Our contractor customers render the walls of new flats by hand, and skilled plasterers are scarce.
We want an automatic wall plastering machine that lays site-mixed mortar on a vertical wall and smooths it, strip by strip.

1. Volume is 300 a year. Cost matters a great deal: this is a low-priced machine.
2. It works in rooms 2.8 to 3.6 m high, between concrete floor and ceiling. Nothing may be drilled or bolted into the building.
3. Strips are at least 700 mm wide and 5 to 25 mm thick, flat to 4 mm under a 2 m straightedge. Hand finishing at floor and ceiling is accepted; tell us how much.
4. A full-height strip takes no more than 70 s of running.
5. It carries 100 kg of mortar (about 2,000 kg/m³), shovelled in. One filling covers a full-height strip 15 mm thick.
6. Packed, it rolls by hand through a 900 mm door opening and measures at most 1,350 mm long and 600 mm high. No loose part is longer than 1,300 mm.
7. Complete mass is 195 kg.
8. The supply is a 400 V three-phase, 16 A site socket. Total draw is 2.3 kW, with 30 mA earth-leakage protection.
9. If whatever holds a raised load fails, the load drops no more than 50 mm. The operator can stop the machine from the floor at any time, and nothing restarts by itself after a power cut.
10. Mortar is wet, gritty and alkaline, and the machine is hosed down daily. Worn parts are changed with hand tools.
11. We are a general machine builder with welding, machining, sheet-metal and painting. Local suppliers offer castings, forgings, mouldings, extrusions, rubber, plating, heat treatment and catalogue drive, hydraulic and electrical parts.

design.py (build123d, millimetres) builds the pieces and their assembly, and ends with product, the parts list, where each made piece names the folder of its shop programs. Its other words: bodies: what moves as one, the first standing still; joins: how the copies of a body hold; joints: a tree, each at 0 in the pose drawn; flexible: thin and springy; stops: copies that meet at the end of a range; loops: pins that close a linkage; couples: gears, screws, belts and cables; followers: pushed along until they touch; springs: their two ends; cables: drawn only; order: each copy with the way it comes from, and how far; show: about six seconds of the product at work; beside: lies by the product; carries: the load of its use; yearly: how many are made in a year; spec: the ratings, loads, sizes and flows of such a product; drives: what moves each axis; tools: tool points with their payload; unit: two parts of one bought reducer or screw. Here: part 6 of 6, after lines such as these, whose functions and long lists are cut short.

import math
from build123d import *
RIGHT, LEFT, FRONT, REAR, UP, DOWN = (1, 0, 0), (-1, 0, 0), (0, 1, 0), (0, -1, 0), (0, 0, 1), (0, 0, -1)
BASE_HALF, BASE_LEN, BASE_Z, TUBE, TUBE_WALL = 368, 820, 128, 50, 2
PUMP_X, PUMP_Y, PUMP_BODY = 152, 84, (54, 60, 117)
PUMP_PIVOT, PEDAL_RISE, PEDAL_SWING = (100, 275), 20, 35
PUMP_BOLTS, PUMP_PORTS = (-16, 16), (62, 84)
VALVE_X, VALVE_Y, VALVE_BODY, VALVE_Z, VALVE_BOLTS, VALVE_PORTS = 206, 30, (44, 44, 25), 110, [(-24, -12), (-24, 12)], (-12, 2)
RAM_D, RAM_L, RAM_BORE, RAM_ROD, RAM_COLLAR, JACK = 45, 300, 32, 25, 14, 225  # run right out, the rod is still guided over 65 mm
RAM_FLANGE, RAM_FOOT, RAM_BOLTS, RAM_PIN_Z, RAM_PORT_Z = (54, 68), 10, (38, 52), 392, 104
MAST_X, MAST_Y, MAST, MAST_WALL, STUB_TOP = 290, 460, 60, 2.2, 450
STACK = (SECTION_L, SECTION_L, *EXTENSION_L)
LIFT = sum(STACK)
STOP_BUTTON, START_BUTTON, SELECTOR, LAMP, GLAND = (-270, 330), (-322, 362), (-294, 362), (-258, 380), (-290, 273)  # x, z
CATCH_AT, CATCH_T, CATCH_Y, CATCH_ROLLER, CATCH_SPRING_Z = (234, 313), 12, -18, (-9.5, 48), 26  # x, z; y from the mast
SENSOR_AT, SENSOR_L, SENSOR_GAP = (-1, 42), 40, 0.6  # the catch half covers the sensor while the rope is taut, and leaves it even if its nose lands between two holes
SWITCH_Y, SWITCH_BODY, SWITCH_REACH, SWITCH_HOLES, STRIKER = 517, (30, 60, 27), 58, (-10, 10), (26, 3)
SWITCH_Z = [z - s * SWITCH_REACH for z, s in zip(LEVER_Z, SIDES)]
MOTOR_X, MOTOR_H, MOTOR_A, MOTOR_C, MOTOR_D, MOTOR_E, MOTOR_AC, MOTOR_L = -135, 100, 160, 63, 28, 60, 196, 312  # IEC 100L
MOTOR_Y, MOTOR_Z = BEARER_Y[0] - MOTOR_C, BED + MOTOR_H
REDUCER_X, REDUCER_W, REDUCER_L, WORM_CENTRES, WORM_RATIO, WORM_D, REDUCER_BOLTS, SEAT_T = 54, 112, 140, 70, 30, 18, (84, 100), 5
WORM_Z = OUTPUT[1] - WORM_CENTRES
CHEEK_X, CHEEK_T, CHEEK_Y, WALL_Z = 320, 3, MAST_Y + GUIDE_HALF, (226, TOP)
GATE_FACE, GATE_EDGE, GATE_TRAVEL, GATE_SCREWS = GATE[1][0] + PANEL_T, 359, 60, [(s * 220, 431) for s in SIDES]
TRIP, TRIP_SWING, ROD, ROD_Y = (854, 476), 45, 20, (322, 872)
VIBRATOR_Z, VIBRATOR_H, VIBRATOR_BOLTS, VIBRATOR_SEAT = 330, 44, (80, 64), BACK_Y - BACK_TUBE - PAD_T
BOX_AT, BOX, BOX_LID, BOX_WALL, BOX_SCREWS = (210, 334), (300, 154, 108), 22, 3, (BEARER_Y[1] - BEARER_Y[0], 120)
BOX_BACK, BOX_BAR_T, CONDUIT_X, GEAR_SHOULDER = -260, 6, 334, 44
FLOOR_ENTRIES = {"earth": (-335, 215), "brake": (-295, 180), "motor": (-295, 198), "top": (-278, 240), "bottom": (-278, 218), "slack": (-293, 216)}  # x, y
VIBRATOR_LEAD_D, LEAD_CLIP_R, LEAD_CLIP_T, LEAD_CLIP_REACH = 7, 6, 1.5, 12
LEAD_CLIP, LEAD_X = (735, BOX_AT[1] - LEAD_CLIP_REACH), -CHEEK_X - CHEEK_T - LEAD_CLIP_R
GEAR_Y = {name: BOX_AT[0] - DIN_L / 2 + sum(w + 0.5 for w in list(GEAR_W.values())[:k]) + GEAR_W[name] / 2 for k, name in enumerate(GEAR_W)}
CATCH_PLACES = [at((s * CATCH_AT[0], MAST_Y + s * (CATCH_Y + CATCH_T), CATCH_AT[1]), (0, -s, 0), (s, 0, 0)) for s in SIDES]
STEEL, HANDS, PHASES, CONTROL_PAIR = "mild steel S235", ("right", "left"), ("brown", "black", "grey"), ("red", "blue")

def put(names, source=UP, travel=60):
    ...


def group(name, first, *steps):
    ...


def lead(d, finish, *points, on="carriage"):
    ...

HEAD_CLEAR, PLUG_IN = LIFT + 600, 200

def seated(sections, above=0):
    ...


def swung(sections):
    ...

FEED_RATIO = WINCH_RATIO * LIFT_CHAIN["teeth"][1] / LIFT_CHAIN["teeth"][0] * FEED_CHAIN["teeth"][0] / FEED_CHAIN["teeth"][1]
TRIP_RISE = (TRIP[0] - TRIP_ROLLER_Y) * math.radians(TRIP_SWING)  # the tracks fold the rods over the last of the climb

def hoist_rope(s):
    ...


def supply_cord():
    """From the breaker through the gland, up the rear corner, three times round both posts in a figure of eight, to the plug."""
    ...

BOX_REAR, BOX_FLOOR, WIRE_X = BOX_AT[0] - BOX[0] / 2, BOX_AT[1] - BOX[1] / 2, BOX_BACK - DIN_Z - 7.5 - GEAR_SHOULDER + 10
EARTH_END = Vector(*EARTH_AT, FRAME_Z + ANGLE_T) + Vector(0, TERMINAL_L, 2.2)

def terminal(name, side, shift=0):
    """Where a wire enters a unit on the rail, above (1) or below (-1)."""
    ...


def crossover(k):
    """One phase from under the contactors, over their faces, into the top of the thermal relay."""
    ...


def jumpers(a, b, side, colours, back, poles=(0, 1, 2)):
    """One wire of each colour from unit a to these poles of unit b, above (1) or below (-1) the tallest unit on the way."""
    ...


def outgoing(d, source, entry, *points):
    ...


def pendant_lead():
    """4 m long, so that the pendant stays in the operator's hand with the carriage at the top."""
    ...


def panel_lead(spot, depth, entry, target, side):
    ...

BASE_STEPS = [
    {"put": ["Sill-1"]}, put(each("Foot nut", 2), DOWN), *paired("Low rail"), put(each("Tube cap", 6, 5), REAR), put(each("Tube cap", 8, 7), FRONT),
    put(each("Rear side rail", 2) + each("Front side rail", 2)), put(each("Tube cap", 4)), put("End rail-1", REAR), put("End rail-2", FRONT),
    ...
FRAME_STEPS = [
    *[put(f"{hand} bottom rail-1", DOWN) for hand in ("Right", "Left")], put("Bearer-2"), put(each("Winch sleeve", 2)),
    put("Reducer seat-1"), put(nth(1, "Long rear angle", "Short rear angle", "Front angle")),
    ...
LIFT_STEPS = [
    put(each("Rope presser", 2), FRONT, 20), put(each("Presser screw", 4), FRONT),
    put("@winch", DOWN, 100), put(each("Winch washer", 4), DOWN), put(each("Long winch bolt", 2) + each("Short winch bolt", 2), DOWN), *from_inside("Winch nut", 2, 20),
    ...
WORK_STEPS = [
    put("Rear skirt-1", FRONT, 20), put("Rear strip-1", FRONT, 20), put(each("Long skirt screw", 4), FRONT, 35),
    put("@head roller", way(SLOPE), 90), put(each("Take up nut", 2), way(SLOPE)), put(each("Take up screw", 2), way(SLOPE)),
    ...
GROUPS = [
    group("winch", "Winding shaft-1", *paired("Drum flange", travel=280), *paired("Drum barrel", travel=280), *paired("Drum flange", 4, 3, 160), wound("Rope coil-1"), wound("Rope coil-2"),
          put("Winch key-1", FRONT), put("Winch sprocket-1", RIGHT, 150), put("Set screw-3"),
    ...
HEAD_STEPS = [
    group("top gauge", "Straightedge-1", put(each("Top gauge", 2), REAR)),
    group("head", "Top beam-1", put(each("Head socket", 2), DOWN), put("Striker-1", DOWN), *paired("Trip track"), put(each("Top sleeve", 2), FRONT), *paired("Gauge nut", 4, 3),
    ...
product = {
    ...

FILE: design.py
    # 400 V three-phase, 10 A: plug > 4 x 1.5 mm2 cord > gland > breaker with 30 mA trip, worked through the lid's flap > phase relay.
    #   The earth core ends on the earth terminal, and goes on to the frame's earth screw and to both motors.
    #   Motor, 5 A: breaker > up or down contactor (interlocked, two phases swapped on the load side) > thermal relay > 4 x 1 mm2 motor lead.
    #   Vibrator, 0.15 A: breaker > vibrator relay > 4 x 0.75 mm2 lead inside the left side plate, with a loop at the trowel's pivot.
    # 24 V, 2.5 A: breaker > control supply > panel's stop > pendant's stop > phase relay > thermal relay > every coil and the brake. The lamp shows this line.
    #   The thermal relay also opens it above 1.15 kW (a jam, or a top switch that fails) and when the climbing motor runs light (both belts lost); it resets itself.
    #   Start pulls in the cycle relay and the up contactor, which hold themselves. The top switch drops the up contactor and, fed by the cycle relay, starts the dwell timer,
    #   which pulls in the down contactor. The bottom switch, bridged while the up contactor is in, drops the cycle relay and with it the down contactor.
    #   So nothing moves after a stop, a trip or plugging in until a button is pressed, wherever the carriage stands.
    #   Pendant, 7 x 0.75 mm2: its buttons drive up or down only while held, through the limit switches. The rope sensor drops the down contactor when the rope goes slack.
    #   Brake, 0.85 A: opened by an auxiliary contact of either contactor.
    #   The selector runs the vibrator with the cycle one way; the other way it bridges switches and sensor for the pendant alone, to pay rope out or wind it in for rigging.
    "cables": [
        supply_cord(), pendant_lead(), hoist_rope(1), hoist_rope(-1),
        *jumpers("Breaker", "Phase relay", 1, PHASES, 4), *jumpers("Breaker", "Up contactor", 1, PHASES, 27), *jumpers("Up contactor", "Down contactor", 1, PHASES, 16),
        *jumpers("Up contactor", "Down contactor", -1, PHASES, 26, poles=(2, 1, 0)), *map(crossover, range(3)),
        *jumpers("Down contactor", "Vibrator relay", 1, PHASES, 27), *jumpers("Control supply", "Vibrator relay", 1, PHASES[:2], 16),
        *[wire for a, b, side, back in (("Thermal relay", "Control supply", -1, 26), ("Phase relay", "Thermal relay", -1, 10), ("Phase relay", "Cycle relay", -1, 26), ("Cycle relay", "Dwell timer", 1, 16),
                                        ("Dwell timer", "Down contactor", -1, 18), ("Cycle relay", "Up contactor", 1, 6), ("Down contactor", "Vibrator relay", 1, 6))
          for wire in jumpers(a, b, side, CONTROL_PAIR, back)],
        panel_lead(STOP_BUTTON, 47, 4, "Phase relay", -1), panel_lead(START_BUTTON, 30, 3, "Cycle relay", 1), panel_lead(SELECTOR, 30, 2, "Up contactor", 1), panel_lead(LAMP, 30, 1, "Phase relay", 1),
        lead(3, "green rubber", (terminal("Earth terminal", -1), DOWN), ((FLOOR_ENTRIES["earth"][0], GEAR_Y["Breaker"], BOX_FLOOR + 24), FRONT), ((*FLOOR_ENTRIES["earth"], BOX_FLOOR), DOWN),
             (EARTH_END + Vector(0, 20, 12), DOWN), (EARTH_END, REAR)),
        outgoing(8, "Thermal relay", "motor", ((-255, 205, 215), RIGHT), ((-48, 232, 216), RIGHT), ((MOTOR_X + 118, 235, MOTOR_Z - 50), UP)),
        outgoing(5, "Up contactor", "brake", ((-260, 185, 205), RIGHT), ((0, 232, 205), RIGHT), ((REDUCER_X, 238, WORM_Z - 43.5), UP)),
        outgoing(5, "Dwell timer", "top", ((-276, 268, 210), FRONT), ((-256, 350, 209), (0.4, 1, 0)), ((-236, 399, 245), UP), ((-236, 399, 400), UP), ((-236, SWITCH_Y - 15, SWITCH_Z[0] + 6), FRONT)),
        outgoing(5, "Cycle relay", "bottom", ((-272, 265, 202), FRONT), ((-248, 360, 200), (0.3, 1, 0)), ((-236, 425, 172), FRONT), ((-236, SWITCH_Y - 15, SWITCH_Z[1] - 22), FRONT)),
        outgoing(4, "Down contactor", "slack", ((-285, 265, 198), FRONT), ((-255, 360, 198), (0.4, 1, 0)), ((-230, 440, 196), FRONT), ((-232, 538, 275), UP), ((-232, 538, 350), UP),
                 ((CATCH_PLACES[1] * Pos(*SENSOR_AT, CATCH_T + SENSOR_GAP + SENSOR_L)).position, REAR)),
        lead(VIBRATOR_LEAD_D, "black rubber", ((-CONDUIT_X, GEAR_Y["Vibrator relay"] + 9, BOX_AT[1]), FRONT), ((-CONDUIT_X, CHEEK_Y + 10, BOX_AT[1]), FRONT), ((LEAD_X, LEAD_CLIP[0], BOX_AT[1]), FRONT),
             ((LEAD_X, 860, BOX_AT[1] - 10), (0, 1, -0.2)), ((-290, 990, 270), (1, 0.6, -0.3)), ((-130, 1045, 270), (1, 0.1, 0.2), "trowel"), ((-20, VIBRATOR_SEAT - VIBRATOR_H, VIBRATOR_Z - 40), RIGHT, "trowel")),
        # Hydraulic hoses: pump to each ram, and through the release valve back to the tank.
        lead(10, "black rubber", ((PUMP_X, PUMP_Y + 40, BASE_Z + 20), FRONT), ((250, 260, RAM_PORT_Z - 4), (0.6, 1, 0)), ((MAST_X, MAST_Y - 70, RAM_PORT_Z), FRONT), ((MAST_X, MAST_Y - 32, RAM_PORT_Z), FRONT), on="base"),
        lead(10, "black rubber", ((PUMP_X - 37, PUMP_Y - 12, BASE_Z + 20), LEFT), ((-200, 200, RAM_PORT_Z), (-1, 1, 0)), ((-MAST_X, MAST_Y - 70, RAM_PORT_Z), FRONT), ((-MAST_X, MAST_Y - 32, RAM_PORT_Z), FRONT), on="base"),
        *[lead(6, "black rubber", ((PUMP_X + 37, PUMP_Y, BASE_Z + z), RIGHT), ((VALVE_X + x + 14, 112, BASE_Z + z - 22), (0, 1, -0.8)), ((VALVE_X + x, 132, VALVE_Z + 25), DOWN),
               ((VALVE_X + x, 105, VALVE_Z), REAR), ((VALVE_X + x, VALVE_Y + 30, VALVE_Z), REAR), on="base") for x, z in zip(VALVE_PORTS, PUMP_PORTS)],
    ],
    "order": [
        *BASE_STEPS, group("output shaft", "Output shaft-1", put(["Long key-1", "Lift key-1"], FRONT)), *GROUPS,
        group("carriage", "Bearer-1", *FRAME_STEPS, *LIFT_STEPS, *WORK_STEPS), put("@carriage", UP, 400), *HEAD_STEPS,
    ],
    "show": [
        {"move": {"head": HEAD_CLEAR}, "seconds": 0.6},
        *[{"move": move, "seconds": 0.2} for tier in range(len(STACK)) for pair in [(2 * tier, 2 * tier + 1)] for move in (seated(pair, PLUG_IN), swung(pair), seated(pair))],
        {"move": {"head": LIFT, "pedal": PEDAL_SWING, "jack": JACK / 4}, "seconds": 0.4},
        {"move": {"pedal": 0, "jack": JACK / 2, "gate": GATE_TRAVEL / 2, "right trip": TRIP_SWING}, "seconds": 0.6},
        {"move": {"lift": LIFT - TRIP_RISE, "vibrator": 3600}, "seconds": 2.5, "steady": True},
        {"move": {"lift": LIFT, "right trip": 0}, "seconds": 0.7},
        {"move": {"lift": 0, "freewheel": LIFT * FEED_RATIO}, "seconds": 2.5},
    ],
    "carries": [{"on": ["Conveyor belt-1"], "newtons": 1000}],
    "spec": {"grams": 195000, "volts": 400, "watts": 2300},
}
